**Kick-off: under-ride lifting robot for the hospital supply stores**

A group of regional hospital supply agencies is tendering for low robots that drive under a loaded rack, lift it, carry it and set it down. Staff push these racks by hand today and get hurt. We plan 150 robots a year.

**Racks (fixed).** Rack and goods weigh up to 1000 kg. The centre of gravity is up to 1200 mm above the floor and up to 100 mm off the middle lengthwise. The underside is 440 mm above the floor, with 1050 mm clear between the legs. The load rests on two cross bars 1100 mm apart. Every foot must come at least 30 mm off a level floor, within 10 s.

**Buildings (fixed).** Ramps of 5%, steps of 5 mm, joints 30 mm wide. The robot must turn on the spot, unladen, between posts 1620 mm apart. Indoors and dry, IP20.

**Driving.** 1.5 m/s with full load. On a level, dusty floor (friction 0.35) the braking path is at most 1.3 m, forwards and backwards. Six hours' work on one charge. The docks are in place: 48 V, three contacts 84 mm apart, 99 mm above the floor.

**People.** Staff walk all round it. ISO 3691-4 applies. If the robot dies under a raised load, one person must be able to set the load down and push the robot away.

**Upkeep.** The agencies' own fitters look after it with hand tools. They change a worn drive wheel without removing covers, and replace fuses without opening the body. Wearing parts must be standard sizes that several makers sell. The workshops' lift tables limit the robot to 450 kg.

The designer's answer:

## What racks and floors ask

Lowered, the plate's mat is 424 mm high, 16 under the rack. A lift of 16 + 30 mm plus some sag needs about 50; the stroke of 60 leaves 10 to spare.

I put the robot at 391 kg, so 1391 kg moves. On a 5% ramp with 2% rolling resistance that takes 1391 × 9.81 × 0.07 = 955 N, or 48 N m at each of two 200 mm drive wheels. The lift raises the load and 91 kg of its own parts: 10.7 kN.

| Choice | Taken | Alternative | Why it loses |
|---|---|---|---|
| Wheels | Two driven at mid-length, four casters, on rockers and a swing axle | Six wheels fixed to the frame | At a ramp's foot the drive wheels hang 0.05 × 440 × 530 / 970 = 12 mm clear |
| | | Sprung drive wheels | Laden, braking at 1.05 m/s² needs 4.2 kN on them; the empty robot weighs 3.8 kN and would be lifted |
| Lift | Four ball screws, geared together | Flat scissors, 500 mm arms, 100 mm high | The drive must push 10.7 / 0.204 = 52 kN |
| Corners | Facets and R90 | Square | Diagonal 1634 mm, over 1620 |
| Plate | 12 mm aluminium | 12 mm steel | 71 kg more: 462 kg |
| Scanners | Two, at opposite corners | One | Two sides stay blind |

## Where the rocker pivots go

Each rocker joins a drive wheel to the front caster on its side, so grip grows with load. With the pivot 200 mm ahead of the middle, the drive wheels carry 530/730 × 240/440 = 40% of the weight.

The worst stop is in reverse with the load 100 mm aft. The drive wheels then keep 4.2 kN, and 0.35 × 4.2 kN / 1391 kg = 1.05 m/s². A pivot at 250 gives 0.85 and a path of 1.32 m, which is too long. A pivot at 150 lifts the rear casters in a forward stop at 0.95 m/s²; at 200 that happens at about 1.6, against the 1.2 that the motors are told to brake at.

The rear casters share an axle on a lengthwise pin. The chassis thus stands on three points, and an uneven floor doesn't unload one drive wheel. A ramp's foot turns the rockers 0.05 × (1 − 200/730) rad = 2.1° of their 3°.

## A lift in step

One motor drives a right-angle gearbox, a 24-tooth pinion, a central 144-tooth wheel and a 36-tooth pinion on each screw: 30:1 in all. No screw can lag. Four 30 mm posts in bronze bushes take the side loads. The 25 × 5 screws run back under load, so the motor's brake must hold them.

The screws stand on a 450 mm circle, but the rack's bars are 550 from the middle. Two crossed steel beams, 8 × 90 mm, reach 560 mm out along their own lines, which is 503 lengthwise; the plate bridges the last 47 mm to the bars. In a stop with the load 100 mm off, one bar brings 6.6 kN. With levers of 268 and 221 mm from the plate's screws, each tip carries 6.6 / 2 × 268 / 221 = 4.0 kN, and full-depth bending at the drum is 4000 × 264 / 10,800 = 98 MPa. Sag is estimated at under 3 mm. The beams pass through slots in the deck and fill them over the whole stroke, so no gap opens for a hand.

## Need against capacity

| Axis | Needed | Available |
|---|---|---|
| Drive wheel | 48 N m | 3.2 × 20 × 0.9 = 57.6 N m; gearbox 120 |
| Wheel brake on ramp | 34 N m | 4 × 20 = 80 N m |
| Lift | 10.7 kN | 15 kN rated, limited by the driver |
| One ball screw, load 100 mm off, in a stop | about 6 kN | 16.9 kN |
| Lift brake | 0.3 N m | 1.3 N m |
| Pivot bushes, all weight on the rockers in a stop | 6.8 kN a pivot, 5.7 of it on the outer bush, as the wheel runs 67 mm outside the rocker | 25 × 25 mm a bush, so 9.2 MPa; to be checked against the maker's limit |

The lift motor could give about 36 kN. It is larger than the load needs, hence the current limit.

## Frame and body

Slotted plates make a shallow frame, and the 12 mm lift base closes it as its top chord. Sixteen M12 at 110 N m hold it by friction, about 8 kN each against 5 at worst. The frame's eight pads are welded last against a flat jig, then shimmed to within 0.1 mm of one plane.

The scanners look out through a waist between skirt and shell. Its walls lie 6 and 4 mm inside the scanners' axes, so each sees along two sides of the robot.

At 150 a year, sheet and plate suit the large pieces better than moulds.

| Pieces | Material | Process and what it asks |
|---|---|---|
| Base plate, rails, webs | S355, 6 and 8 mm | Laser; tenons locate the welds |
| Rocker arms, swing axle | S355 | Laser, turned bosses, welded; bores finished afterwards |
| Lift base | S355, 12 mm | Laser; bores in one set-up, which fixes the gear centres |
| Carrier | S355 | Laser, rolled drum, welded; the ring's lower outer edge bevelled and its weld ground flush with the drum; nut and post seats faced afterwards |
| Hubs, housings, gears | C45 | Turned, the central wheel's disc laser-cut; gears hobbed |
| Pivot pins, guide posts | C45 | Turned, induction hardened, ground |
| Skirt, ledge, waist, shell | DC01, 2 mm; soffit and rim 3 | Laser, rolled or bent, welded |
| Lift plate; decks | 6061-T6; 5052 | Laser |
| Trays, brackets | S235 | Laser, bent where needed |
| Charging block; camera pocket | Acetal; ASA | Milled; printed |
| Plate's mat; lift's rings | NBR sheet, 2 and 4 mm | Cut from stock |

Bought: motors, gearboxes, ball screws, casters, tyres, bearings, battery, scanners and controls. Wheel bearings are 32008, screw bearings 7204.

## Power and cables

A 48 V, 40 Ah pack stands in the rear bay. Power stays mostly in the rear half, and signals run along the frame and in a tray on each side. Only the cables to the wheel motors flex; the power cables among them hang free from the rockers to P-clips. Nothing electrical rides on the lift. A contactor keeps the tail's charging contacts dead until the dock answers.

## Assembly and service

Rockers and axle are built on the bench, lowered in and pinned. The lift is built on its base and bolted down whole. Looms follow, then skirt, scanners, shell, decks and plate.

A drive wheel comes off from below, with the robot on stands: six screws, 6 mm out, 40 down, out under the ledge and down. With the lift plate off, a deck, once unscrewed, lifts out on two hex keys hooked through its 10 mm holes. The main fuses are behind two screwed doors. A small reserve battery feeds two release buttons. One frees the wheels; the other lets the load sink against the driver's dynamic brake. A long 6 mm key through the skirt can also wind it down.

## Check against the brief

| Target | Verdict |
|---|---|
| 1000 kg on bars 1100 apart | Not shown: the notches at the drum leave 30 of the beams' 90 mm, which alone would see 4000 × 264 / 1200 = 880 MPa. The welds to drum and ring must carry the rest, and have to be worked out, with fatigue, before release; load test to come |
| Under 440, feet up 30 | Met: 424; 44 less 3 sag = 41 (sag to be tested) |
| Lift within 10 s | Met: 60 / 8.3 = 7.2 s |
| 1050 between legs | Met: 953 over the bumper clips |
| Turn within 1620 | Met: 1461 |
| 1.5 m/s | Met on the level: 143 rpm of 150; down a ramp the computer keeps to 1.0, which the agencies have yet to answer |
| 5% ramp | Met upwards: 57 against 48 N m; downwards to be tested, with reduced braking |
| 30 mm joints | Missed in part: a caster dips 2.3 mm, and climbs out from rest with a friction of 0.25, under 0.35; but in reverse, with the load 100 mm aft, the rear ones ask 0.42. On dust that takes a run-up, as at steps |
| 5 mm steps | Missed from rest on dust: 0.37, and up to 0.7 in reverse, against 0.35; rolling, to be tested |
| Braking path 1.3 m | Met by calculation: 1.07 m at worst |
| Six hours | Not shown: 1920 Wh / 300 W = 6.4 h, but the 300 is a guess, and rolling laden at 1.5 m/s takes 409 W. The duty has to be worked out; over 320 W the pack must grow |
| 450 kg | Met on estimate: 391, over my own 350 budget; to be weighed |
| Docks | Met: 48 V, pitch 84, height 99 |
| ISO 3691-4 | To be tested; the finger gap is kept: plate at 410, the deck's screw heads at 385, 25 mm between them |
| IP20 | Missed as drawn: the decks' 10 mm lifting holes stop a 12.5 mm ball, but it passes the caster wells, over the tops of their guards. Each guard needs a rubber collar up to its caster's seat, which has to follow the swing and clear the turning wheels. The ball also passes the base plate's wells beside the drive hubs and the wheel boxes' slots, 16 mm clear over them, which need rubber lips that follow the hubs' 10 mm swing. The shapes of collars and lips have to be worked out |
| Set down and push away when dead | Provided; effort to be tested |
| Drive wheel changed with covers on | To be tested: with the rocker hanging, a new wheel passes only 1.4 mm under the ledge. If the tolerances add up to more, the wheel centre needs a wider bore, so that it drops further over the hub |
| Hand tools | Missed in part: bushes, bearings and tyres need a press, unless spares come ready pressed |
| Fuses without opening the body | Met for the 48 V fuses, behind the doors. The reserve battery's own fuse must be placed within reach of the tail door. The 24 V terminals lie under the front deck, so they have electronic breakers, which reset when the robot is switched off and on, and no fuses |
| Standard wearing parts | Missed in part: tyres, casters, bearings, bushes and seals are standard, and the plate's mat and the lift's rubber rings are cut from stock rubber sheet, 2 and 4 mm; the charging contacts, the gears and the ball screws' ends and flanges are made to drawing. A question to the agencies: may these stay spares to drawing? |
| 150 a year | Met without moulds |

Weak spots:

- From rest, both front casters squarely against a 5 mm step ask a friction of about 0.37; in reverse, with the load 100 mm aft, the rear ones ask about 0.7. On a dusty floor the tyres slip, so the computer takes steps and joints rolling, and backs off for a run-up if it has stopped at one. The run-up's speed has to be worked out.
- Down a 5% ramp, gravity takes 0.5 m/s² from both grip and tipping margin. The computer, whose inertial sensor feels the slope, therefore keeps to 1.0 m/s there and has the motors brake at 0.7, which with gravity makes the 1.2 of a level stop. On dust the tyres still give 1.05 − 0.49 = 0.56, so the scanners' fields are sized for 0.5 everywhere: 2.25 m of braking at full speed.
- With the load 100 mm aft, the three-point stance starts to tip sideways at about 2 m/s² (8.1 kN on the rockers × 0.32 m / 1280 kg m), until the axle meets its stops. The computer therefore takes bends at 0.3 m/s² sideways at most, which is 0.6 m/s on a radius of 1.2 m.
- The lowered plate leaves 28 mm over the deck and 25 over its screws' heads, the 25 usual for fingers; 6 mm lower, it would leave 22 and 19. The ring under the plate is flush with the drum, as a rim standing out would leave 16. The third switch watches the carrier's rim beside the first, as on the deck it would end 4 mm under the plate. At full lift the gap is 88, and the 90 mm beams still fill their slots. A whole hand, which needs 100, still fits in then, so lowering relies on the scanners. Their short fields under a rack must first be shown to cover an arm's reach.

## To do next

1. Work out the beams' welds at the drum, then try them and the limits for ramps and corners under full load: people can be hurt, so the model isn't released before.
2. Close the body to IP20 with the collars and lips, which the model that follows doesn't have yet, and try the ball at every opening. This holds up the release too.
3. Settle the spares and the ramp speed with the agencies. This holds up the release as well: a no changes the contacts, the gears, the screws or the ramp braking.
4. Work out the six hours' duty, which may ask for a larger pack, and the run-up's speed.

design.py (build123d, millimetres) builds the pieces and their assembly, and ends with product, the parts list, where each made piece names the folder of its shop programs. Its other words: bodies: what moves as one, the first standing still; joins: how the copies of a body hold; joints: a tree, each at 0 in the pose drawn; stops: copies that meet at the end of a range; couples: gears, screws, belts and cables; rolls: how it runs on the floor; cables: drawn only; order: each copy with the way it comes from, and how far; show: about six seconds of the product at work; along: threaded on before the wire is fixed; carries: the load of its use; yearly: how many are made in a year; spec: the ratings, loads, sizes and flows of such a product; drives: what moves each axis; tools: tool points with their payload; tolerances: datums, sizes and fits that matter, by piece. Part 1 of 5:

FILE: design.py
"""Under-ride lifting warehouse robot for 1000 kg: two driven wheels and two casters on rockers, two casters on a swing axle, and a four-screw lift. Its front is towards -x."""

import math
from functools import cache

from build123d import *


# Plan of skirt, shell and lift plate
LENGTH, WIDTH = 1300, 920
NOSE, SWEEP = 424, 18  # flat middle of each end, and the angle of the facets beside it
CORNER_R, CREASE_R = 90, 30
SKIN, SEAM = 2, 0.7  # body sheet, and the gap round let-in panels
SOFFIT_T, SKIRT_GAP = 3, 4  # the welded skirt drops over the frame with this gap all round
BUTTS = (-300, -190)  # x on the right side and y on the tail of the walls' two butt welds
CORNER_X = LENGTH / 2 - (WIDTH - NOSE) / 2 * math.tan(math.radians(SWEEP))
CORNER_HALF = (90 - SWEEP) / 2
CORNER_CENTRE = (CORNER_X - CORNER_R * math.tan(math.radians(CORNER_HALF)), WIDTH / 2 - CORNER_R)

# Levels
FLOOR_GAP, SKIRT_TOP, SHELL_LOW, SHELL_TOP, PLATE_LOW = 30, 153, 203, 382, 410  # the lowered plate leaves a finger 25 over the deck's screw heads
WAIST_L, WAIST_W, WAIST_CUT, WAIST_H = 1032, 776, 108, 49.5

# Lift plate
PLATE_T, MAT_T, BOLT_RING, BOLT_COUNT = 12, 2, 565, 12
PLATE_SINK, PLATE_SCREW_L = 13.6, 25  # the plate is too long for the mill, so its screws are countersunk
SIGHT_HOLE_AT, SIGHT_HOLE_D = (0, -342), 12

# Upper shell
LIGHT_Z, LIGHT_H, LIGHT_ENDS = 341, 12, (140, -481)  # ends: along the facet, and x on the side
STOP_AT, CUP_D, CUP_DEEP, CUP_WALL, STOP_HOLE = (55, 294), 62, 32, 3, 22.3
HATCH_H, HATCH_ENDS = 52, (150, -485)
PANEL_AT, PANEL_L, PANEL_H, BUTTON_PITCH, BUTTON_HOLE = (-203, 298), 233, 47, 65, 25.2
PANEL_EDGE, PANEL_SCREW_PITCH = 6.5, 30
TAB_W, TAB_H, TAB_T, TAB_INSET = 26, 44, 3, 6
SLOT_AT, SLOT_W, SLOT_H, WINDOW_LAP = (-403, 294), 14, 140, 8
RIM_W, DECK_T, DECK_GAP, DECK_HOLE = 11, 3, 3, 602
BEAM_GAP, HOOK_HOLE, HOOK_HOLES = 5, 10, [(-350, -330), (-350, 330)]  # a deck is lifted out by two hex keys
DECK_WINDOW_X, DECK_WINDOW = -590, (70, 190)
LUG_L, LUG_W, LUG_T, LUG_HOLE = 102, 40, 5, 90
LUG_SIDE_X, LUG_NOSE_Y = (-80, -435), 150
GUIDE_T, GUIDE_LEG, GUIDE_BACK, GUIDE_NOTCH, GUIDE_SCREWS = 15, 62, 26, (112, 3), [(48, -40), (48, 40)]
SHELF_T, LIGHT_BOARD, LIGHT_BOARD_PITCH, LIGHT_PLUG, BOARD_T = 4, (140, 15), 128, (46, -2.5), 1.6
ISOLATOR_AT, ISOLATOR_PITCH, SOCKET_AT, TAIL_HOLE = (110, 290), 16, (-110, 290), 30.5
RELEASE_AT, DOOR_AT, DOOR_L, DOOR_H = (165, 290), (0, 275), 140, 110  # brake release button and fuse door in the tail
LIFT_RELEASE_AT, SIDE_DOOR_AT = (-345, 290), (-230, 275)  # the lift's release button and the drives' fuse door on the right side

# Skirt
BUMPER_Z, BUMPER_H, BUMPER_T, BUMPER_END = 44.5, 25, 15, 441
CLIP_T, CLIP_FROM, CLIP_STEP, CLIP_TO, CLIP_SCREW, CLIP_FOOT_H = 1.5, 412, 438, 478, 420, 29
BUMPER_LEAD_X, BUMPER_LEAD_HOLE, CLINCH_HOLE = -460, 8, 5.4
RECESS_Z, RECESS_W, RECESS_H, RECESS_DEEP = 99, 124, 72, 40
POCKET_WALL, POCKET_BACK, POCKET_W, POCKET_FOOT, POCKET_SCREWS, POCKET_GAP = 3, 4, 190, 6, (82, 24), 3
LENS_D, CAMERA_BODY, CAMERA_PITCH = 40, (96, 48, 30), 76
CHARGE_Z, BLOCK_L, BLOCK_H, BLOCK_T = 99, 250, 56, 20
CONTACT_L, CONTACT_H, CONTACT_T, CONTACT_R, CONTACT_PITCH, CONTACT_SCREW_PITCH = 56, 36, 10, 6, 84, 30
CONTACTS = [(k * CONTACT_PITCH, 0) for k in (-1, 0, 1)]  # minus, the dock's pilot and plus
CONTACT_POCKET = (CONTACT_L + 0.6, CONTACT_H + 0.6, CONTACT_R + 0.3)
TERMINAL_H, TERMINAL_HOLE = 15, 14  # a post on each contact takes its cable lug, so that no live joint clamps plastic
BLOCK_SCREWS, CHARGE_BRACKET_T, CHARGE_FOOT, CHARGE_FOOT_SCREWS = [(k * CONTACT_PITCH / 2, 0) for k in (-1, 1)], 3, 28, (112, 18)

# Scanners
SCANNER_AT, SCANNER_W, SCANNER_LOW, SCANNER_TOP, SCAN_Z = (-522, -392), 96, 196, 246, 175
ARM_T, ARM_W, ARM_L, ARM_BEND_R, SCANNER_ROOM = 5, 128, 265, 6, 8
ARM_SCREWS, ARM_PINS, SCANNER_SCREW_PITCH, SCANNER_SCREW_Z = [(-230, 0), (-230, -36)], [(-205, -14), (-255, -14)], 56, 233
CRADLE_T, CRADLE_H, CRADLE_GAP, CRADLE_PITCH, CRADLE_SLOT, JACK_PITCH, JACK_L = 5, 36, 6, 114, 9, 24, 12
ARM_FACE = -SCANNER_W / 2 - CRADLE_T - CRADLE_GAP

# Frame
BASE_T, WEB_T, PAD_T = 6, 8, 12
BASE_TOP = FLOOR_GAP + BASE_T
RAIL_Y, RAIL_FROM, RAIL_STEP, RAIL_TO, RAIL_TOP, RAIL_NOSE_TOP, RAIL_TAIL_TOP = 210, 62, 346, 590, 179, 148, 85
ARCH_W, RAIL_WINDOWS, WINDOW_LOW = 160, [(128, 232, 160), (270, 370, 125)], 44  # windows: from, to, top
TENON_L, TENON_H, TENON_PLAY, RAIL_TENONS, WEB_TENON_PITCH = 30, 4, 0.25, (90, 340), 240  # each upright plate stands in slots of the base plate
WEB_X, WEB_TOP, WEB_WINDOW, WEB_SILL = (115, 250), 178, (12, 190, 166), 76
TRIM_WALL, TRIM_LEG, TRIM_L = 1.5, 6, 76  # rubber strips on the windows' sills, under the cables
# The lift base is the frame's top chord: two M12 at 110 N m hold each pad by friction, 8 kN a screw against 3.3 at rated load and 5 with a rear caster off the floor.
PAD_Y, PAD_L, PAD_W, PADS_X, PAD_SCREW_Y, PAD_PITCH = 200, 72, 50, (98, 310), 232, 40
SHIM_T, SHIM_HOLE = 2, 14  # nominal: each pad is measured on the coated frame and gets the shims that bring all eight within 0.1 of one plane
RIB_H, RIB_PITCH, PIVOT_LUG_T, PIVOT_LUG_L, PIVOT_LUG_R = 40, 100, 12, 126, 38
WELL_L, WELL_FROM, WELL_TO, HUB_WELL_L, HUB_WELL_FROM = 208, 317, 440, 100, 262
HOOD_T, HOOD_L, HOOD_TOP, HOOD_FROM, HOOD_TO, HOOD_REACH, HOOD_SHOULDER = 1.5, 216, 218, 315, 382, 452, 148  # the wheel boxes; their sides reach on under the ledge
HOOD_FOOT, HOOD_BEVEL, HOOD_SCREWS, HUB_SLOT = 22, 40, [(x, y) for x in (-121, 121) for y in (335, 435)], (90, 156)  # slot: width and top
CASTER_WELL, GUARD_T, GUARD_TOP = 194, 2, 88  # a ring round each caster keeps its spray out of the bays
TUBE_D, TUBE_WALL, TUBE_FROM, TUBE_TO, TUBE_POSTS, TUBE_POST_W, PLUG_HOLE = 16, 2, 192, 446, (240, 430), 40, 20  # leads a long 6 mm key from the right side to the lift motor's shaft
PILLAR_D, PILLAR_SPIGOT, PILLAR_THREAD, BODY_TAB, BODY_HOLE = 16, 12, 17, 32, 10.5
SHELL_WASHER = (8.4, 21, 4)  # DIN 7349
PILLARS = [(sx * x, sy * y) for x, y in ((360, 368), (474, 170)) for sx in (-1, 1) for sy in (-1, 1)]

# Rockers and casters
# The pivots give the drive wheels 40 % of the weight, so that a stop of 1.2 m/s2 asks a friction of 0.3.
PIVOT_X, PIVOT_Z, ROCKER_Y, ROCKER_T, ROCK = -200, 120, 280, 20, 3  # the swing is 10 each way at the drive wheel
PIN_D, BOSS_D, BOSS_SEAT, BOSS_L, BOSS_EYE_R = 25, 50, 45, 116, 45
PIVOT_BUSH = (PIN_D, 32, 25, 39, 3.5)  # bore, outside, length, flange, its thickness
PIVOT_LUG_Y = 2 * ROCKER_Y - RAIL_Y - WEB_T
PIN_L, PIN_PROUD, KEEPER_T, KEEPER_L, KEEPER_H, KEEPER_BITE, KEEPER_PITCH = 157, 12, 4, 64, 22, 4, 42
KEEPER_SLOT = (-0.2, KEEPER_T + 0.4)  # its flanks, from the lug's face
ROCKER_HUB_R, ROCKER_BELLY, ROCKER_TIP, ROCKER_TAIL = 62, 84, -485, 130  # the belly's level, and x of both ends
BUFFER_D, BUFFER_H, BUFFER_STUD, BUFFER_SEAT, BUFFER_X, BUFFER_EAR = 30, 20, 20, 20, 112, 64
BUFFER_CUP_D, BUFFER_CUP_BORE, BUFFER_CUP_FLOOR, BUFFER_SQUEEZE = 40, 34, 8, 2  # after this squeeze the rocker meets the cup's steel rim
CASTER_X, CASTER_H, CASTER_PLATE, CASTER_PLATE_T, CASTER_PITCH, CASTER_PAD_T = 470, 120, 120, 6, 102, 10
CASTER_WHEEL_D, CASTER_WHEEL_W, CASTER_WEB, TRAIL, CASTER_AXLE = 100, 35, 12, 30, 20

# Swing axle
# With the rockers' pivots it stands the chassis on three points, so that both drive wheels carry alike on an uneven floor.
SWING_X, SWING_Z, SWING, SWING_CASTER = 526, 85, 1, (500, 320)  # the swing is 5.6 each way at a caster
SWING_BOSS, SWING_PIN_L, SWING_BUFFER_Y = (20, 52), 109, 148  # the boss's reach ahead of the keel's middle and behind it
SWING_WEB_X = [SWING_X + way * (reach + PIVOT_BUSH[4] + 0.5 + WEB_T / 2) for way, reach in zip((-1, 1), SWING_BOSS)]
SWING_WEB_TOP, SWING_WEB_FLAT = 125, 260
GROMMET_AT, GROMMET = (186, 67), (20, 26, 32, 2)  # the charging cables pass both webs here, under the axle; bore, hole, lip and its thickness
SWING_PLATE_T, SPINE_W, SPINE_L = 15, 40, 380
KEEL_L, KEEL_BELLY, KEEL_END, KEEL_FLAT = 510, 45, 100, 48  # levels of its underside, and the flat that meets each buffer

# Drive wheels, measured outward from the rocker's outer face
# A wheel is changed from below, with the robot on stands and its rocker hanging: 6 out, off the pilot; 40 down, on to the hub; out under the ledge; and down through the well.
WHEEL_D, TYRE_W, RIM_D, RIM_BORE, DISC_T, TRACK = 200, 50, 170, 160, 10, 694
LIP_D, LIP_T = 178, 6  # the tyre is pressed home against this
WHEEL_W, WHEEL_FACE = TYRE_W + LIP_T, (TRACK + TYRE_W - ROCKER_T) / 2 + LIP_T - ROCKER_Y
REGISTER_D, REGISTER_L, HUB_FLANGE_D, FLANGE_T, HUB_D, HUB_L, HUB_PCD = 80, 6, 120, 10, 80, 66, 102
TAPER_BORE, TAPER_OD, TAPER_T, TAPER_CUP = 40, 68, 19, 14.5  # 32008, ISO 355
HUB_CLIP = (71, 2.5, 2.65)  # groove, ring and slot of DIN 472 68
HUB_CLIP_Z, CUP_SPACER = 29.5, (61, TAPER_OD - 0.2, 5)  # bore, outside and width of the rings that keep the cages clear of the circlip
TAPER_BACKS = (HUB_CLIP_Z - CUP_SPACER[2], HUB_CLIP_Z + HUB_CLIP[1] + CUP_SPACER[2])
SEAL_BORE, SEAL_W = 50, 8
AXLE_END, AXLE_THREAD_END, AXLE_PITCH, AXLE_KEYED, AXLE_BORE = -7, 7, 1.5, 54, 34
AXLE_FLANGE_D, AXLE_PILOT_D, AXLE_PILOT_L, WHEEL_PCD, WHEEL_SINK = HUB_D, 40, 5, 64, 18.2
AXLE_FACE = WHEEL_FACE - DISC_T
DRIVE_SHAFT, AXLE_KEY = 25, (8, 56, 4, 3.3)  # DIN 6885: width, length, depth in shaft and hub; 78 MPa on its flank at peak torque
GEARBOX_L, GEARBOX_SHAFT_L, GEARBOX_KEY_Z, GEARBOX_RATIO = 102, 72, 42, 20
DRIVE_MOTOR = dict(square=80, spigot=70, pcd=90, screw=6, shaft=19, stator=100, brake=34, encoder=22)
MOTOR_FLANGE_T, MOTOR_SHAFT_L, PLUG = 8, 30, 20
CLAMP_WALL, CLAMP_Z = 12.5, 13  # the gearboxes' hubs on the motor shafts

# Lift
STROKE, LEAD, SCREW_D, SCREW_L = 60, 5, 25, 156
SHAFT_D, KEY = 20, (6, 20, 3.5, 2.8)
LIFT_BASE_T, LIFT_BASE_ENDS, LIFT_BASE_EAR, LIFT_BASE_BAY = 12, (-345, 328), 810, 370
LIFT_BASE_TOP = RAIL_TOP + PAD_T + SHIM_T + LIFT_BASE_T
LIFT_BASE_WINDOWS = [((0, -135), 170, 130), ((0, 135), 170, 130), ((-235, 0), 130, 190)]
HOIST_HOLES = [(sx * 255, sy * 222) for sx in (-1, 1) for sy in (-1, 1)]
MODULE, SUN_TEETH, PINION_TEETH, DRIVE_TEETH, BACKLASH = 2.5, 144, 36, 24, 0.1
SCREW_R, DRIVE_X = MODULE * (SUN_TEETH + PINION_TEETH) / 2, MODULE * (SUN_TEETH + DRIVE_TEETH) / 2
GEAR_LOW, PINION_W, SUN_T, PINION_HUB = 224, 18, 15, 32
GEAR_TOP = GEAR_LOW + PINION_W
SUN_LOW, SUN_BORE, SUN_PCD, SUN_FLANGE_D, SUN_FLANGE_T, SUN_WINDOW_R, SUN_WINDOW_D = 226, 25, 46, 62, 9, 106, 92
THRUST_OD, THRUST_W, THRUST_SHOULDER = 47, 14, 31  # 7204, ISO 15
HOUSING_D, HOUSING_L, HOUSING_LIP, HOUSING_LIP_D, HOUSING_FLANGE_D, HOUSING_PCD = 62, 28, 4, 40, 98, 80
HOUSING_CLIP = (49.5, 1.75, 1.85)  # groove, ring and slot of DIN 472 47
THRUST_LOW = LIFT_BASE_TOP - HOUSING_L + HOUSING_LIP
THRUST_TOP = THRUST_LOW + 2 * THRUST_W
JOURNAL_LOW, JOURNAL_THREAD = 167, 16
NUT_D, NUT_L, NUT_FLANGE_D, NUT_FLATS, NUT_PCD, NUT_ANGLES = 40, 51, 62, 48, 51, (0, 45, 135, 180, 225, 315)  # DIN 69051
POSTS = [(sx * 285, sy * 165) for sx, sy in ((1, 1), (-1, 1), (-1, -1), (1, -1))]
POST_D, POST_PLAY, POST_THREAD = 30, 0.08, 22
POST_BUSH = (POST_D, 38, 30, 46, 4)
SLEEVE_D, SLEEVE_H, SLEEVE_FLANGE_D, SLEEVE_PCD = 50, 75, 78, 64
CUSHION_T, CUSHION_BORE, WASHER_D, WASHER_T = 4, POST_D - 1, 45, 6
CARRIER_SEAT = LIFT_BASE_TOP + SLEEVE_H + POST_BUSH[4] + CUSHION_T
SPOT_DEEP, POST_SPOT, NUT_SPOT = 2, 52, 66  # seats of posts and nuts, faced in one set-up after welding
CARRIER_LOW = CARRIER_SEAT - SPOT_DEEP
POST_L = SLEEVE_H + LIFT_BASE_T + 2 * (POST_BUSH[4] + CUSHION_T) + STROKE
CARRIER_T, CARRIER_D, CARRIER_EAR, CARRIER_WINDOW, ACCESS_D, CLAMP_PCD = 12, 612, 64, 340, 24, 460
DRUM_D, DRUM_T, DRUM_GAP, RING_OD, RING_ID, RING_T = 592, 8, 1, 592, 540, 12  # the ring is flush with the drum, so that no finger is caught under it
DRUM_H = PLATE_LOW - RING_T - CARRIER_LOW - CARRIER_T
BEAM_T, BEAM_H, BEAM_REACH, BEAM_ANGLE, BEAM_LAP = 8, 90, 560, 26, 30  # two crossed beams carry the plate's ends; each sinks into the drum's edge by the lap
BEAM_WINDOW, BEAM_WINDOW_PITCH = (190, 40), 290  # inside the drum only: outside it the beams are plain and full depth, and fill the deck's slots over the whole stroke
LIFT_MOTOR = dict(square=60, spigot=50, pcd=70, screw=5, shaft=14, stator=82, brake=28, encoder=20, key=6)
ANGLE_DROP, ANGLE_REACH, ANGLE_SHAFT, ANGLE_SHOULDER, ANGLE_KEY = 88, 55, 16, 13, (5, 25, 3, 2.3)
SWITCH_D, SWITCH_L, SWITCH_GAP = 8, 40, 2
SWITCH_BRACKET_X, SWITCH_BRACKET_T, SWITCH_BRACKET_W, SWITCH_BRACKET_TOP, SWITCH_BRACKET_SCREWS = -316, 3, 80, 368, (-335, 19)
SWITCH_SPOTS = [(y, CARRIER_LOW + CARRIER_T / 2 + z) for y, z in ((0, 0), (0, STROKE), (-32, 0))]  # y and level: two see the lift down, one sees it up

# Electrics
BATTERY_X, BATTERY, TRAY_T, TRAY_LIP = 410, (150, 300, 280), 2, 26
STRAP_T, STRAP_W, STRAP_FOOT, STRAP_LAP, STRAP_GAP, STRAP_SCREWS = 3, 50, 28, 22, 0.5, [(-15, 172), (15, 172)]
BATTERY_PAD, BATTERY_PAD_FREE = (STRAP_W, 18, 4), 6
DUCT_L, DUCT_FROM, DUCT_TO, DUCT_LIP, DUCT_SCREWS = 550, 232, 312, 28, [(x, 241) for x in (-190, 0, 190)]
DUCT_RELIEF = 28
P_CLIP_LIFT = 35
P_CLIPS = [Pos(x, y) * Rot(0, 0, turn) for x, y, turn in ((151, -160, 180), (151, -315, 180), (164, 20, 180), (164, -245, 0))]  # two on the left motor's cable, two on the right one's
FOOT_T = 4  # feet of the bought units
CONTROL_AT, CONTROL_TRAY, CONTROL_T, CONTROL_LIFT, CONTROL_PITCH = (-447, 0), (236, 310), 5, 20, (216, 290)
TRAY_WASHER = (5.3, 15, 2)  # DIN 7349; keeps the standoffs' studs flush with the underside
CONTROL_TOP = BASE_TOP + TRAY_WASHER[2] + CONTROL_LIFT + CONTROL_T
BOARD_AT, BOARD, BOARD_PITCH, BOARD_LIFT = (-510, -55), (90, 150), (80, 140), 10
DIN_AT, DIN_L, DIN_PITCH = (-447, 95), 225, 208  # 35 x 7.5 rail, IEC 60715
BOARD_PLUGS = {"supply": (33, 54), "can": (33, 32), **{f"button {k + 1}": (33, 13 - 17 * k) for k in range(2)}, "sounder": (33, -38), "charge": (33, -54),
               **{f"light {k + 1}": (-33, 52 - 15 * k) for k in range(4)}, **{f"switch {k + 1}": (-33, -14 - 18 * k) for k in range(3)}}

# Boxed units: length, width, height; pitch of the two feet along the length; sockets on top
UNITS = {
    "driver": dict(size=(130, 36, 70), feet=146, top={name: (18 * k - 54, 0) for k, name in enumerate(("bus in", "bus out", "safe in", "safe out", "logic in", "logic out", "supply"))}),
    "contactor": dict(size=(48, 48, 58), feet=62, top={"in": (-14, 0), "out": (14, 0), "coil": (0, 16), "mirror": (0, -16)}),
    "fuse": dict(size=(110, 34, 34), feet=124, top={name: (44 - 22 * k, 0) for k, name in enumerate(("out", "in", "charge", "logic", "socket"))}),
    "reserve": dict(size=(110, 44, 60), feet=124, top={"in": (-30, 0), "out": (30, 0)}),
    "chopper": dict(size=(130, 44, 60), feet=144, top={"supply": (50, 0)}),
    "busbar": dict(size=(150, 44, 24), feet=164, top={name: (64 - 16 * k, -10) for k, name in enumerate(("socket", "charge", "minus", "chopper", "plus", "driver 1", "driver 2", "driver 3", "logic"))}),
    "converter": dict(size=(160, 98, 40), feet=174, top={"plus": (65, -15), "minus": (65, 15), "out": (-65, 0)}),
    "computer": dict(size=(160, 110, 52), feet=174, top={"supply": (62, -35), "ethernet": (36, -35), "can": (10, 35), "camera": (-16, 35), "drives": (-42, -35), "battery": (-64, -35)}),
}
DIN_UNITS = {  # x on the rail, width, sockets on top
    "safety": (-49, 94, {name: (40 - 16 * (k % 4), 37.5 - 15 * (k // 4)) for k, name in enumerate((
        "coil 1", "coil 2", "coil 3", "scanner 2", "mirror 1", "mirror 2", "mirror 3", "bumper 2", "charger", "dock", "release", "stop 2",
        "supply", "right speed", "left speed", "drives", "reset", "scanner 1", "stop 1", "bumper 1", "ethernet", "request"))}),
    "switch": (14, 28, {name: (-4, 36 - 14 * k) for k, name in enumerate(("supply", "wifi", "scanner 2", "computer", "scanner 1", "safety"))}),
    "wifi": (43, 26, {"supply": (-4, 36), "ethernet": (4, 22), "antenna 2": (0, -16), "antenna 1": (0, -36)}),
    "terminals": (77, 38, {name: (18 * (k % 2) - 9, 36 - 18 * (k // 2)) for k, name in enumerate(("wifi", "switch", "reserve", "in", "safety", "drivers", "board", "computer"))}),
}
DIN_UNIT_L, DIN_UNIT_H, SOCKET_D, SOCKET_H = 90, 72, 12, 6
DRIVERS = [Pos(262, -272 - 44 * k, BASE_TOP) for k in range(3)]  # lift, right wheel, left wheel
CONTACTORS = [Pos(250 + 60 * k, 292, BASE_TOP) * Rot(0, 0, 90 - 180 * (k % 2)) for k in range(3)]  # second drive contactor, first, charging
FUSE_AT, RESERVE_AT = (Pos(x, 0, SHELL_LOW + SOFFIT_T) * Rot(0, 0, 90) for x in (610, 550))  # on the soffit, behind the fuse door
BUSBAR_AT, OUTLET_FUSE = Pos(-SIDE_DOOR_AT[0], 420, SHELL_LOW + SOFFIT_T), (26, 9, 12)  # on the soffit, with its four fuses towards the side door
CHOPPER_AT, CONVERTER_AT = Pos(310, 415, BASE_TOP), Pos(-182, 80, BASE_TOP) * Rot(0, 0, 90)
COMPUTER_AT = Pos(-398, -52, CONTROL_TOP) * Rot(0, 0, 90)
SOUNDER_AT, SOUNDER_D, SOUNDER_H, SOUNDER_PITCH, SOUND_HOLE = (-182, -110), 70, 38, 86, 56

# P-clip, as sold
P_CLIP_D = 9  # diameter of the cable, pipe or hose that it holds
P_CLIP_W = 12  # width of the steel band
P_CLIP_T = 0.8  # thickness of the band
P_CLIP_LINER = 1.5  # thickness of the rubber under the band
P_CLIP_BEND = 1.5  # inner radius of the upper leg's bend
P_CLIP_HOLE = 5.3  # screw hole
P_CLIP_HX = 13.0  # from the bundle's axis to the screw
P_CLIP_END = 19.0  # from the bundle's axis to the legs' end
P_CLIP_RUN = 5.03  # straight rubber on the lower leg
P_CLIP_ARC = 283  # how far the rubber goes round the loop
P_CLIP_WIDE = 14.4  # width over the rubber

# Standard sizes
FIT, PRESS, BUSH_PRESS, TYRE_PRESS = 0.03, 0.02, 0.05, 0.08  # play of a shaft or spigot; interference of a bearing, a bush and a tyre's band
CLEAR = {3: 3.4, 4: 4.5, 5: 5.5, 6: 6.6, 8: 9, 10: 11, 12: 13.5}
PITCH = {3: 0.5, 4: 0.7, 5: 0.8, 6: 1, 8: 1.25, 10: 1.5, 12: 1.75}
CAP_HEAD = {3: (5.5, 2.5), 4: (7, 3), 5: (8.5, 4), 6: (10, 5), 8: (13, 6), 10: (16, 8), 12: (18, 10)}  # head, key
BUTTON_HEAD = {3: (5.7, 1.65, 2), 4: (7.6, 2.2, 2.5), 5: (9.5, 2.75, 3)}  # head, height, key
SUNK_HEAD = {6: (13.44, 4), 8: (17.92, 5)}  # head, key
KEY_H, SPRING_PIN = {5: 5, 6: 6, 8: 7}, (6, 16)  # DIN 6885; ISO 8752
WAVE_T, M6_WASHER, M12_WASHER = 0.5, (6.4, 12, 1.6), (13, 24, 2.5)  # DIN 137, pressed; ISO 7089
UP, DOWN = (Align.CENTER, Align.CENTER, Align.MIN), (Align.CENTER, Align.CENTER, Align.MAX)

# Faces of the body: x along the face, y up, z outward
NOSE_FACE = Plane((-LENGTH / 2, 0, 0), x_dir=(0, -1, 0), z_dir=(-1, 0, 0))
TAIL_FACE = Plane((LENGTH / 2, 0, 0), x_dir=(0, 1, 0), z_dir=(1, 0, 0))
SIDE_FACE = Plane.XZ.offset(WIDTH / 2)
RIGHT_FACE = Plane((0, WIDTH / 2, 0), x_dir=(-1, 0, 0), z_dir=(0, 1, 0))
FACET = Plane(Pos(-LENGTH / 2, -NOSE / 2) * Rot(0, 0, SWEEP - 90) * Plane.XZ.location)
SCANNER = Pos(*SCANNER_AT) * Rot(0, 0, 225)
FLIP = Rot(180, 0, 0)
ENDS = [Rot(0, 0, 0), Rot(0, 0, 180)]  # front and rear, or left and right


def circle(diameter, count, start=0):
    return [(diameter / 2 * math.cos(a), diameter / 2 * math.sin(a)) for a in (math.radians(start + 360 * k / count) for k in range(count))]


def grid(x, y):
    return [(sx * x / 2, sy * y / 2) for sx in (-1, 1) for sy in (-1, 1)]


def pair(pitch):
    return [(-pitch / 2, 0), (pitch / 2, 0)]


def point(place, *at):
    return (place * Pos(*at)).position


def plan_points(places, points):
    return [tuple(point(place, *p))[:2] for place in places for p in points]


SCREWS = circle(2 * SCREW_R, 4, 45)
NUT_HOLES = [circle(NUT_PCD, 1, a)[0] for a in NUT_ANGLES]
PADS = [p for x in PADS_X for p in grid(2 * x, 2 * PAD_SCREW_Y)]
LIFT_BASE_SCREWS, LIFT_BASE_PINS = plan_points([Pos(*pad) for pad in PADS], pair(PAD_PITCH)), PADS[4:]
BUFFERS, SWING_BUFFERS = ([(x, sy * y) for sy in (-1, 1)] for x, y in ((BUFFER_X, ROCKER_Y), (SWING_X, SWING_BUFFER_Y)))
CASTER_POINTS = [(x, sy * y) for x, y in ((-CASTER_X, ROCKER_Y), SWING_CASTER) for sy in (-1, 1)]  # front left, front right, rear left, rear right
HOOD_FEET, P_CLIP_FEET = plan_points(ENDS, HOOD_SCREWS), plan_points(P_CLIPS, [(P_CLIP_HX, 0)])
TUBE_Z = LIFT_BASE_TOP - LIFT_BASE_T - ANGLE_DROP
RIBS_X = [PIVOT_X + x for x, _ in pair(RIB_PITCH)]
BEAMS = [Rot(0, 0, BEAM_ANGLE), Rot(0, 0, -BEAM_ANGLE)]
LUGS = [*(Pos(x, sy * (WIDTH / 2 - SKIN)) * Rot(0, 0, -90 * sy) for x in LUG_SIDE_X for sy in (-1, 1)), *(Pos(SKIN - LENGTH / 2, sy * LUG_NOSE_Y) for sy in (-1, 1))]
HATCH_SCREWS = [(FACET, HATCH_ENDS[0] + PANEL_EDGE), (SIDE_FACE, HATCH_ENDS[1] - PANEL_EDGE)]
FOOTED = [*(("driver", p) for p in DRIVERS), *(("contactor", p) for p in CONTACTORS), ("chopper", CHOPPER_AT), ("converter", CONVERTER_AT)]
TAIL_SCREWS = [p for kind, place in (("fuse", FUSE_AT), ("reserve", RESERVE_AT)) for p in plan_points([place], pair(UNITS[kind]["feet"]))]
BUSBAR_SCREWS = plan_points([BUSBAR_AT], pair(UNITS["busbar"]["feet"]))
UNIT_SCREWS = [*(p for kind, place in FOOTED for p in plan_points([place], pair(UNITS[kind]["feet"]))), *plan_points([Pos(*SOUNDER_AT)], pair(SOUNDER_PITCH))]
POCKET_FEET = [(POCKET_SCREWS[1] - LENGTH / 2, sy * POCKET_SCREWS[0]) for sy in (-1, 1)]
BLOCK_BACK = LENGTH / 2 - SKIN - SKIRT_GAP - BLOCK_T
CHARGE_FEET = [(BLOCK_BACK - CHARGE_FOOT_SCREWS[1], sy * CHARGE_FOOT_SCREWS[0]) for sy in (-1, 1)]
STRAP_FEET = plan_points([Pos(BATTERY_X, 0) * end for end in ENDS], STRAP_SCREWS)
CONTROL_FEET = plan_points([Pos(*CONTROL_AT)], grid(*CONTROL_PITCH))


# Outlines that several pieces share

@cache
def plan(off=0):
    """The body's outline, grown by off."""
    x, y = LENGTH / 2 + off, WIDTH / 2 + off
    crease = NOSE / 2 + off * math.tan(math.radians(SWEEP / 2))
    corner = CORNER_X + off * math.tan(math.radians(CORNER_HALF))
    with BuildSketch() as outline:
        Polygon((x, -crease), (x, crease), (corner, y), (-corner, y), (-x, crease), (-x, -crease), (-corner, -y), (corner, -y), align=None)
        fillet([v for v in outline.vertices() if abs(v.Y) > y - 1], CORNER_R + off)
        fillet([v for v in outline.vertices() if abs(v.X) > x - 1], CREASE_R + off)
    return outline.sketch


@cache
def waist(off=0):
    """The waist's octagon, grown by off."""
    x, y, cut = WAIST_L / 2 + off, WAIST_W / 2 + off, WAIST_CUT + off * (2 - math.sqrt(2))
    with BuildSketch() as outline:
        Polygon((x, cut - y), (x, y - cut), (x - cut, y), (cut - x, y), (-x, y - cut), (-x, cut - y), (cut - x, -y), (x - cut, -y), align=None)
        fillet(outline.vertices(), max(2 * SKIN + off, SKIN))
    return outline.sketch


def front_band(outer, inner, end=0):
    """What lies between two outlines ahead of x = end."""
    with BuildSketch() as band:
        add(outer)
        add(inner, mode=Mode.SUBTRACT)
        with Locations((end, 0)):
            Rectangle(LENGTH, 2 * WIDTH, align=(Align.MAX, Align.CENTER), mode=Mode.INTERSECT)
    return band.sketch


@cache
def waist_ring():
    """The sheet between the outer wall and the waist, with a tab over each pillar."""
    with BuildSketch() as ring:
        add(plan(-SKIN))
        add(waist(-2 * SKIN), mode=Mode.SUBTRACT)
        for x, y in PILLARS:
            outward = 90 * math.copysign(1, y) if abs(y) > RAIL_Y else 90 - 90 * math.copysign(1, x)
            with Locations(Pos(x, y) * Rot(0, 0, outward) * Pos(BODY_TAB, 0)):
                SlotCenterToCenter(2 * BODY_TAB, BODY_TAB)
        with Locations(*PILLARS):
            Circle(BODY_HOLE / 2, mode=Mode.SUBTRACT)
    return ring.sketch


def corner_zone(ends, side=1, shrink=0):
    """Covers the front left corner between two cuts square to the wall; side -1: the front right one."""
    along, x = ends[0] + shrink, ends[1] - shrink
    corners = [FACET.from_local_coords((along, 0, 20)), Vector(-LENGTH / 2, -WIDTH / 2 - 20), Vector(x, -WIDTH / 2 - 20), Vector(x, 20 - WIDTH / 2), FACET.from_local_coords((along, 0, -20))]
    with BuildSketch() as zone:
        Polygon(*[(p.X, side * p.Y) for p in corners[::side]], align=None)
    return zone.sketch


def corner_segment(radius, back):
    """Fills a corner of the shell up to a chord; its origin is the corner's centre."""
    half = math.radians(CORNER_HALF)
    touch = (radius * math.cos(half), radius * math.sin(half))
    end = (touch[0] - GUIDE_LEG * math.sin(half), touch[1] + GUIDE_LEG * math.cos(half))
    with BuildSketch() as segment:
        with BuildLine():
            ThreePointArc((touch[0], -touch[1]), (radius, 0), touch)
            Polyline(touch, end, (back, end[1]), (back, -end[1]), (end[0], -end[1]), (touch[0], -touch[1]))
        make_face()
    return segment.sketch


def folded(points, thickness, radius):
    """Section of a folded strip, lying to the left of the line through points."""
    ways = [(Vector(b) - Vector(a)).normalized() for a, b in zip(points, points[1:])]
    lefts = [Vector(-w.Y, w.X) * thickness for w in ways]
    shifts = [lefts[0], *((a + b) / (1 + a.dot(b) / thickness ** 2) for a, b in zip(lefts, lefts[1:])), lefts[-1]]
    others = [Vector(p) + s for p, s in zip(points, shifts)]
    with BuildSketch() as section:
        Polygon(*points, *[(p.X, p.Y) for p in reversed(others)], align=None)
        for k in range(1, len(points) - 1):
            outer, inner = (Vector(points[k]), others[k])[::1 if ways[k - 1].cross(ways[k]).Z > 0 else -1]
            fillet(section.vertices().sort_by_distance(inner)[0], radius)
            fillet(section.vertices().sort_by_distance(outer)[0], radius + thickness)
    return section.sketch


def recess(off=0):
    with BuildSketch() as outline:
        Circle(RECESS_W / 2 + off)
        Rectangle(2 * RECESS_W, RECESS_H + 2 * off, mode=Mode.INTERSECT)
        fillet(outline.vertices().filter_by(lambda v: abs(v.Y) > 1), 2 + off)
    return outline.sketch


def teeth(count):
    """Involute spur teeth of 20 degrees, the first on +x."""
    pitch_r, pressure = MODULE * count / 2, math.radians(20)
    base_r, root_r, tip_r = pitch_r * math.cos(pressure), pitch_r - 1.25 * MODULE, pitch_r + MODULE
    involute = lambda r: math.tan(a := math.acos(min(base_r / r, 1))) - a
    half = lambda r: (math.pi * MODULE / 2 - BACKLASH) / (2 * pitch_r) + involute(pitch_r) - involute(r)
    at = lambda r, a: (r * math.cos(a), r * math.sin(a))
    start, step, edges = max(base_r, root_r), 2 * math.pi / count, []
    for a in (k * step for k in range(count)):
        for side in (-1, 1):
            edges.append(Edge.make_three_point_arc(*(at(r, a + side * half(r)) for r in (start, (start + tip_r) / 2, tip_r))))
            if start > root_r:
                edges.append(Edge.make_line(at(root_r, a + side * half(start)), at(start, a + side * half(start))))
        edges.append(Edge.make_three_point_arc(at(tip_r, a - half(tip_r)), at(tip_r, a), at(tip_r, a + half(tip_r))))
        edges.append(Edge.make_three_point_arc(at(root_r, a + half(start)), at(root_r, a + step / 2), at(root_r, a + step - half(start))))
    return Face(Wire(edges))


def blind_thread(d, depth):
    """The room of a tapped blind hole below z = 0, with its drill's run-on and point."""
    core, end = (d - PITCH[d]) / 2, depth + 3 * PITCH[d]
    with BuildPart() as room:
        with BuildSketch(Plane.XZ):
            Polygon((0, 0), (0, -end - 0.6 * core), (core, -end), (core, -depth), (d / 2, -depth), (d / 2, 0), align=None)
        revolve(axis=Axis.Z)
    return room.part


def rims(builder, *places):
    """The round edges about z at these (diameter, z)."""
    return [e for e in builder.edges().filter_by(GeomType.CIRCLE) if any((e.arc_center - Vector(0, 0, z)).length < 0.01 and abs(2 * e.radius - d) < 0.01 for d, z in places)]


# Frame

def tenons(*places):
    """Under an upright plate that stands on y = 0."""
    with BuildSketch() as tabs:
        with Locations(*[(x, 0) for x in places]):
            Rectangle(TENON_L, TENON_H, align=(Align.CENTER, Align.MAX))
    return tabs.sketch


def make_base_plate():
    slots = [  # places, thickness of the plate that stands there, its direction
        ([p for x in RAIL_TENONS for p in grid(2 * x, 2 * RAIL_Y + WEB_T)], WEB_T, 0),
        ([(PIVOT_X, sy * (PIVOT_LUG_Y + PIVOT_LUG_T / 2)) for sy in (-1, 1)], PIVOT_LUG_T, 0),
        ([(DRIVE_X, y) for y in TUBE_POSTS], BASE_T, 0),
        ([p for x in WEB_X for p in grid(2 * x, WEB_TENON_PITCH)] + [(x, y) for x in SWING_WEB_X for y, _ in pair(WEB_TENON_PITCH)] + [(x, sy * ROCKER_Y) for x in RIBS_X for sy in (-1, 1)], WEB_T, 90)]
    with BuildPart() as plate:
        with BuildSketch():
            add(plan(-SKIN - SKIRT_GAP))
            for places, thickness, angle in slots:
                with Locations(*places):
                    Rectangle(TENON_L + TENON_PLAY, thickness + TENON_PLAY, rotation=angle, mode=Mode.SUBTRACT)
            with Locations(*CASTER_POINTS):
                Circle(CASTER_WELL / 2, mode=Mode.SUBTRACT)
            with GridLocations(0, WELL_FROM + WELL_TO, 1, 2):
                RectangleRounded(WELL_L, WELL_TO - WELL_FROM, 10, mode=Mode.SUBTRACT)
            with GridLocations(0, HUB_WELL_FROM + WELL_TO, 1, 2):
                RectangleRounded(HUB_WELL_L, WELL_TO - HUB_WELL_FROM, 10, mode=Mode.SUBTRACT)
            with Locations(*PILLARS):
                Circle(PILLAR_SPIGOT / 2 + 0.1, mode=Mode.SUBTRACT)
            with Locations(SOUNDER_AT):
                Circle(SOUND_HOLE / 2, mode=Mode.SUBTRACT)
        extrude(amount=BASE_T)
        with Locations(*UNIT_SCREWS, *POCKET_FEET, *CHARGE_FEET, *STRAP_FEET, *CONTROL_FEET, *HOOD_FEET, *P_CLIP_FEET):
            Hole(5 / 2)
    return plate.part


def rail(knee, low, windows):
    """Drawn from the robot's middle outward, standing on the base plate; its top falls to the level low at x = knee."""
    with BuildSketch() as outline:
        Polygon((RAIL_FROM, 0), (RAIL_TO, 0), *[(x, z - BASE_TOP) for x, z in ((RAIL_TO, low), (knee, low), (RAIL_STEP, RAIL_TOP), (RAIL_FROM, RAIL_TOP))], align=None)
        add(tenons(*RAIL_TENONS))
        for start, end, high in windows:
            with Locations(((start + end) / 2, (WINDOW_LOW + high) / 2 - BASE_TOP)):
                RectangleRounded(end - start, high - WINDOW_LOW, 10, mode=Mode.SUBTRACT)
    return outline.sketch


def make_front_rail():
    with BuildPart() as plate:
        with BuildSketch():
            add(rail(RAIL_STEP + 2 * (RAIL_TOP - RAIL_NOSE_TOP), RAIL_NOSE_TOP, RAIL_WINDOWS[1:]))
            with Locations((CASTER_X, 0)):  # the caster swings through this arch
                RectangleRounded(ARCH_W, 2 * (CASTER_H - BASE_TOP), 20, mode=Mode.SUBTRACT)
        extrude(amount=WEB_T / 2, both=True)
        with Locations((-PIVOT_X, PIVOT_Z - BASE_TOP)):
            Hole(PIN_D / 2)
    return plate.part


def make_rear_rail():
    """Its tail passes under the swing axle."""
    with BuildPart() as plate:
        extrude(rail(SWING_WEB_X[0] + WEB_T / 2, RAIL_TAIL_TOP, RAIL_WINDOWS), amount=WEB_T / 2, both=True)
    return plate.part


def make_cross_web():
    start, end, high = WEB_WINDOW
    with BuildPart() as web:
        with BuildSketch():
            Rectangle(2 * RAIL_Y, WEB_TOP - BASE_TOP, align=(Align.CENTER, Align.MIN))
            add(tenons(-WEB_TENON_PITCH / 2, WEB_TENON_PITCH / 2))
            with Locations((0, (WEB_SILL + high) / 2 - BASE_TOP)), Locations(*pair(start + end)):
                RectangleRounded(end - start, high - WEB_SILL, 10, mode=Mode.SUBTRACT)
        extrude(amount=WEB_T / 2, both=True)
    return web.part


def rail_pad():
    """Its origin lies between its screws."""
    with BuildSketch() as outline:
        with Locations((0, PAD_Y + PAD_W / 2 - PAD_SCREW_Y)):
            RectangleRounded(PAD_L, PAD_W, 4)
    return outline.sketch


def make_rail_pad():
    """The eight are welded on last, clamped to one flat jig plate, and drilled and tapped through it."""
    with BuildPart() as pad:
        extrude(rail_pad(), amount=PAD_T)
        with Locations(*pair(PAD_PITCH)):
            Hole(12 / 2)
        Hole(SPRING_PIN[0] / 2)
    return pad.part


def make_pad_shim():
    with BuildPart() as shim:
        extrude(rail_pad(), amount=SHIM_T)
        with Locations((0, 0), *pair(PAD_PITCH)):
            Hole(SHIM_HOLE / 2)
    return shim.part


def make_pivot_rib():
    with BuildPart() as rib:
        with BuildSketch():
            Rectangle(PIVOT_LUG_Y - RAIL_Y - WEB_T, RIB_H, align=(Align.CENTER, Align.MIN))
            add(tenons(0))
        extrude(amount=WEB_T / 2, both=True)
    return rib.part


KEEPER_DROP = PIN_D / 2 - KEEPER_BITE + KEEPER_H / 2


def make_pivot_lug():
    """Its origin is the pivot."""
    low = BASE_TOP - PIVOT_Z
    with BuildPart() as lug:
        with BuildSketch() as outline:
            Polygon((-PIVOT_LUG_L / 2, low), (PIVOT_LUG_L / 2, low), (PIVOT_LUG_L / 2, low + RIB_H + 8), (PIVOT_LUG_R / 2, PIVOT_LUG_R), (-PIVOT_LUG_R / 2, PIVOT_LUG_R), (-PIVOT_LUG_L / 2, low + RIB_H + 8), align=None)
            fillet(outline.vertices().group_by(Axis.Y)[-1], PIVOT_LUG_R / 2)
            with Locations((0, low)):
                add(tenons(0))
        extrude(amount=PIVOT_LUG_T)
        Hole(PIN_D / 2)
        with Locations((0, -KEEPER_DROP)), Locations(*pair(KEEPER_PITCH)):
            Hole(6 / 2)
    return lug.part


def make_axle_web():
    """Two of them carry the swing axle's pin; the keeper's holes are used in the rear one."""
    low, top = RAIL_TAIL_TOP - BASE_TOP, SWING_WEB_TOP - BASE_TOP
    with BuildPart() as web:
        with BuildSketch():
            Polygon((-RAIL_Y, 0), (RAIL_Y, 0), (RAIL_Y, low), (SWING_WEB_FLAT / 2, top), (-SWING_WEB_FLAT / 2, top), (-RAIL_Y, low), align=None)
            add(tenons(-WEB_TENON_PITCH / 2, WEB_TENON_PITCH / 2))
        extrude(amount=WEB_T / 2, both=True)
        with Locations((GROMMET_AT[0], GROMMET_AT[1] - BASE_TOP)):
            Hole(GROMMET[1] / 2)
        with Locations((0, SWING_Z - BASE_TOP)):
            Hole(PIN_D / 2)
            with Locations((0, -KEEPER_DROP)), Locations(*pair(KEEPER_PITCH)):
                Hole(6 / 2)
    return web.part


def make_caster_guard():
    with BuildPart() as guard:
        with BuildSketch(Plane.XZ):
            with Locations((CASTER_WELL / 2, 0)):
                Rectangle(GUARD_T, GUARD_TOP - BASE_TOP, align=Align.MIN)
        revolve(axis=Axis.Z, revolution_arc=360 - math.degrees(2 * DRUM_GAP / CASTER_WELL))
    return guard.part


def make_wheel_hood():
    """y is measured from the robot's middle."""
    x, top = HOOD_L / 2, HOOD_TOP - BASE_TOP
    half = [(x - HOOD_BEVEL, top), (x, top - HOOD_BEVEL), (x, 0), (x + HOOD_FOOT, 0)]
    with BuildPart() as hood:
        extrude(Plane.XZ.offset(-HOOD_FROM) * folded([(-a, b) for a, b in half[::-1]] + half, HOOD_T, HOOD_T), amount=HOOD_REACH - HOOD_FROM, dir=(0, 1, 0))
        with Locations((0, HOOD_TO, HOOD_SHOULDER - BASE_TOP)):
            Box(2 * HOOD_L, HOOD_REACH, top, align=(Align.CENTER, Align.MIN, Align.MIN), mode=Mode.SUBTRACT)
        with Locations(*HOOD_SCREWS):
            Hole(CLEAR[5] / 2)
    return hood.part


def make_wheel_cheek():
    """Closes the hood's inner side; y is measured from the floor."""
    width, top = HUB_SLOT
    with BuildPart() as cheek:
        with BuildSketch() as outline:
            with Locations((0, HOOD_TOP)):
                Rectangle(HOOD_L, HOOD_TOP - BASE_TOP - 1, align=(Align.CENTER, Align.MAX))
            chamfer(outline.vertices().group_by(Axis.Y)[-1], HOOD_BEVEL)
            fillet(outline.vertices(), HOOD_T)
            SlotOverall(2 * top, width, rotation=90, mode=Mode.SUBTRACT)
        extrude(amount=HOOD_T)
    return cheek.part


def make_key_tube():
    with BuildPart() as tube:
        Cylinder(TUBE_D / 2, TUBE_TO - TUBE_FROM, align=UP)
        Hole(TUBE_D / 2 - TUBE_WALL)
    return tube.part


def make_tube_post():
    with BuildPart() as post:
        with BuildSketch():
            Rectangle(TUBE_POST_W, TUBE_Z - BASE_TOP, align=(Align.CENTER, Align.MIN))
            add(tenons(0))
            with Locations((0, TUBE_Z - BASE_TOP)):
                Circle(TUBE_POST_W / 2)
                Circle((TUBE_D + TENON_PLAY) / 2, mode=Mode.SUBTRACT)
        extrude(amount=BASE_T / 2, both=True)
    return post.part


PILLAR_H = SKIRT_TOP - SKIN - BASE_TOP


def make_pillar():
    with BuildPart() as pillar:
        Cylinder(PILLAR_D / 2, PILLAR_H, align=UP)
        Cylinder(PILLAR_SPIGOT / 2, BASE_T - 2, align=DOWN)
        chamfer(rims(pillar, (PILLAR_D, PILLAR_H), (PILLAR_SPIGOT, 2 - BASE_T)), 0.5)
        with Locations((0, 0, PILLAR_H)):
            add(blind_thread(8, PILLAR_THREAD), mode=Mode.SUBTRACT)
    return pillar.part

def make_buffer_seat():
    """Its origin is under the buffer; it reaches along -y to the rail."""
    with BuildPart() as seat:
        with BuildSketch():
            Circle(BUFFER_CUP_D / 2)
            Rectangle(BUFFER_CUP_D, ROCKER_Y - RAIL_Y - WEB_T, align=(Align.CENTER, Align.MAX))
        extrude(amount=BUFFER_SEAT)
        Hole(8 / 2)
    return seat.part


BUFFER_CUP_H = BUFFER_CUP_FLOOR + BUFFER_H - BUFFER_SQUEEZE


def make_buffer_cup():
    with BuildPart() as cup:
        Cylinder(BUFFER_CUP_D / 2, BUFFER_CUP_H, align=UP)
        chamfer(cup.edges().filter_by(GeomType.CIRCLE), 0.5)
        Hole(CLEAR[8] / 2)
        with Locations((0, 0, BUFFER_CUP_FLOOR)):
            Cylinder(BUFFER_CUP_BORE / 2, BUFFER_H, align=UP, mode=Mode.SUBTRACT)
    return cup.part


def make_battery_tray():
    half = BATTERY[0] / 2 + 2 * TRAY_T + 0.5
    with BuildPart() as tray:
        extrude(Plane.XZ * folded([(-half, TRAY_LIP), (-half, 0), (half, 0), (half, TRAY_LIP)], TRAY_T, TRAY_T), amount=BATTERY[1] / 2 - 5, both=True)
    return tray.part


# Rockers and swing axle

AXLE_AT = (-PIVOT_X, WHEEL_D / 2 - PIVOT_Z)


BUFFER_LEVELS = (BASE_TOP + BUFFER_SEAT, LIFT_BASE_TOP - LIFT_BASE_T)  # the cups' seats, under and over the rocker's tail


def stop_face(seat, way, pivot=PIVOT_Z, reach=BUFFER_X - PIVOT_X, angle=ROCK):
    """The level, from the pivot, of the edge that meets the buffer on this seat at the end of the swing; way: 1 if the buffer points up."""
    tip, swing = seat + way * (BUFFER_CUP_FLOOR + BUFFER_H), math.radians(angle)
    return (tip - pivot) * math.cos(swing) + way * (reach + BUFFER_D / 2) * math.sin(swing)


def make_rocker_arm():
    """Its origin is the pivot."""
    under, over = map(stop_face, BUFFER_LEVELS, (1, -1))
    seat, belly, top = CASTER_H + CASTER_PAD_T - PIVOT_Z, ROCKER_BELLY - PIVOT_Z, AXLE_AT[1] + ROCKER_HUB_R
    tip, knee, axle, tail = ROCKER_TIP - PIVOT_X, CASTER_PLATE / 2 - CASTER_X - PIVOT_X + 10, AXLE_AT[0], ROCKER_TAIL - PIVOT_X
    with BuildPart() as arm:
        with BuildSketch():
            Polygon((tip, seat), (knee, seat), (knee + 50, belly), (axle, belly), (axle, under), (tail, under), (tail, over),
                    (axle + ROCKER_HUB_R, over), (axle + ROCKER_HUB_R / 2, top), (knee, top), (tip, seat + 14), align=None)
            with Locations(AXLE_AT):
                Circle(ROCKER_HUB_R)
            Circle(BOSS_EYE_R)
        extrude(amount=ROCKER_T / 2, both=True)
        Hole(BOSS_SEAT / 2)
        with Locations(AXLE_AT):
            Hole(REGISTER_D / 2)
            with Locations(*circle(HUB_PCD, 4)):
                Hole(8 / 2)
            with Locations(*circle(HUB_PCD, 4, 45)):
                Hole(CLEAR[8] / 2)
    return arm.part


def pivot_boss(before, behind, stock):
    """Its shoulder seats on the arm, whose middle is z = 0. stock: what the lathe leaves in the bore, a side; that is bored out after welding."""
    bore = PIVOT_BUSH[1] - 2 * stock
    with BuildPart() as boss:
        with Locations((0, 0, -before)):
            Cylinder((BOSS_SEAT - FIT) / 2, before + behind, align=UP)
            Cylinder(BOSS_D / 2, before - ROCKER_T / 2, align=UP)
        Hole(bore / 2)
        chamfer(rims(boss, (BOSS_SEAT - FIT, behind), (BOSS_D, -before)), 0.5)
        chamfer(rims(boss, (bore, behind), (bore, -before)), 0.5 + stock)
    return boss.part


def make_rocker_boss(stock=0):
    return pivot_boss(BOSS_L / 2, BOSS_L / 2, stock)


def make_swing_boss(stock=0):
    return pivot_boss(*SWING_BOSS, stock)


def make_swing_keel():
    """Its origin is the pivot."""
    top, belly, end = (z - SWING_Z for z in (CASTER_H, KEEL_BELLY, KEEL_END))
    stop = stop_face(BUFFER_LEVELS[0], 1, SWING_Z, SWING_BUFFER_Y, SWING)
    half = [(BOSS_D / 2, belly), (SWING_BUFFER_Y - KEEL_FLAT / 2, stop), (SWING_BUFFER_Y + KEEL_FLAT / 2, stop), (RAIL_Y + WEB_T, end), (KEEL_L / 2, end), (KEEL_L / 2, top)]
    with BuildPart() as keel:
        with BuildSketch():
            Polygon(*half, *[(-x, y) for x, y in reversed(half)], align=None)
        extrude(amount=ROCKER_T / 2, both=True)
        Hole(BOSS_SEAT / 2)
    return keel.part


def make_swing_plate():
    """Lies on the keel, and seats a caster at each end; its origin is over the keel's middle."""
    x, y = SWING_CASTER[0] - SWING_X, SWING_CASTER[1]
    half = [(SPINE_W / 2, SPINE_L / 2), *[(x + sx * CASTER_PLATE / 2, y + sy * CASTER_PLATE / 2) for sx, sy in ((1, -1), (1, 1), (-1, 1), (-1, -1))], (-SPINE_W / 2, SPINE_L / 2)]
    with BuildPart() as plate:
        with BuildSketch() as outline:
            Polygon(*half, *[(x, -y) for x, y in reversed(half)], align=None)
            fillet(outline.vertices(), 8)
        extrude(amount=SWING_PLATE_T)
        with Locations((x, -y), (x, y)), Locations(*grid(CASTER_PITCH, CASTER_PITCH)):
            Hole(10 / 2)
    return plate.part


def make_caster_pad():
    with BuildPart() as pad:
        with BuildSketch():
            RectangleRounded(CASTER_PLATE, CASTER_PLATE, 8)
        extrude(amount=CASTER_PAD_T)
        with Locations(*grid(CASTER_PITCH, CASTER_PITCH)):
            Hole(10 / 2)
    return pad.part


def keeper_pin(length):
    """z = 0 is the face that the keeper lies on."""
    with BuildPart() as pin:
        with Locations((0, 0, PIN_PROUD)):
            Cylinder((PIN_D - FIT) / 2, length, align=DOWN)
        chamfer(pin.edges().filter_by(GeomType.CIRCLE), 1)
        with Locations((0, KEEPER_BITE - PIN_D / 2, KEEPER_SLOT[0])):  # slot for the keeper, DIN 15058
            Box(PIN_D, PIN_D, KEEPER_SLOT[1] - KEEPER_SLOT[0], align=(Align.CENTER, Align.MAX, Align.MIN), mode=Mode.SUBTRACT)
    return pin.part


def make_pivot_pin():
    return keeper_pin(PIN_L)


def make_swing_pin():
    return keeper_pin(SWING_PIN_L)


def make_keeper():
    with BuildPart() as keeper:
        with BuildSketch():
            RectangleRounded(KEEPER_L, KEEPER_H - 0.2, 3)
            with Locations(*pair(KEEPER_PITCH)):
                Circle(CLEAR[6] / 2, mode=Mode.SUBTRACT)
        extrude(amount=KEEPER_T)
    return keeper.part
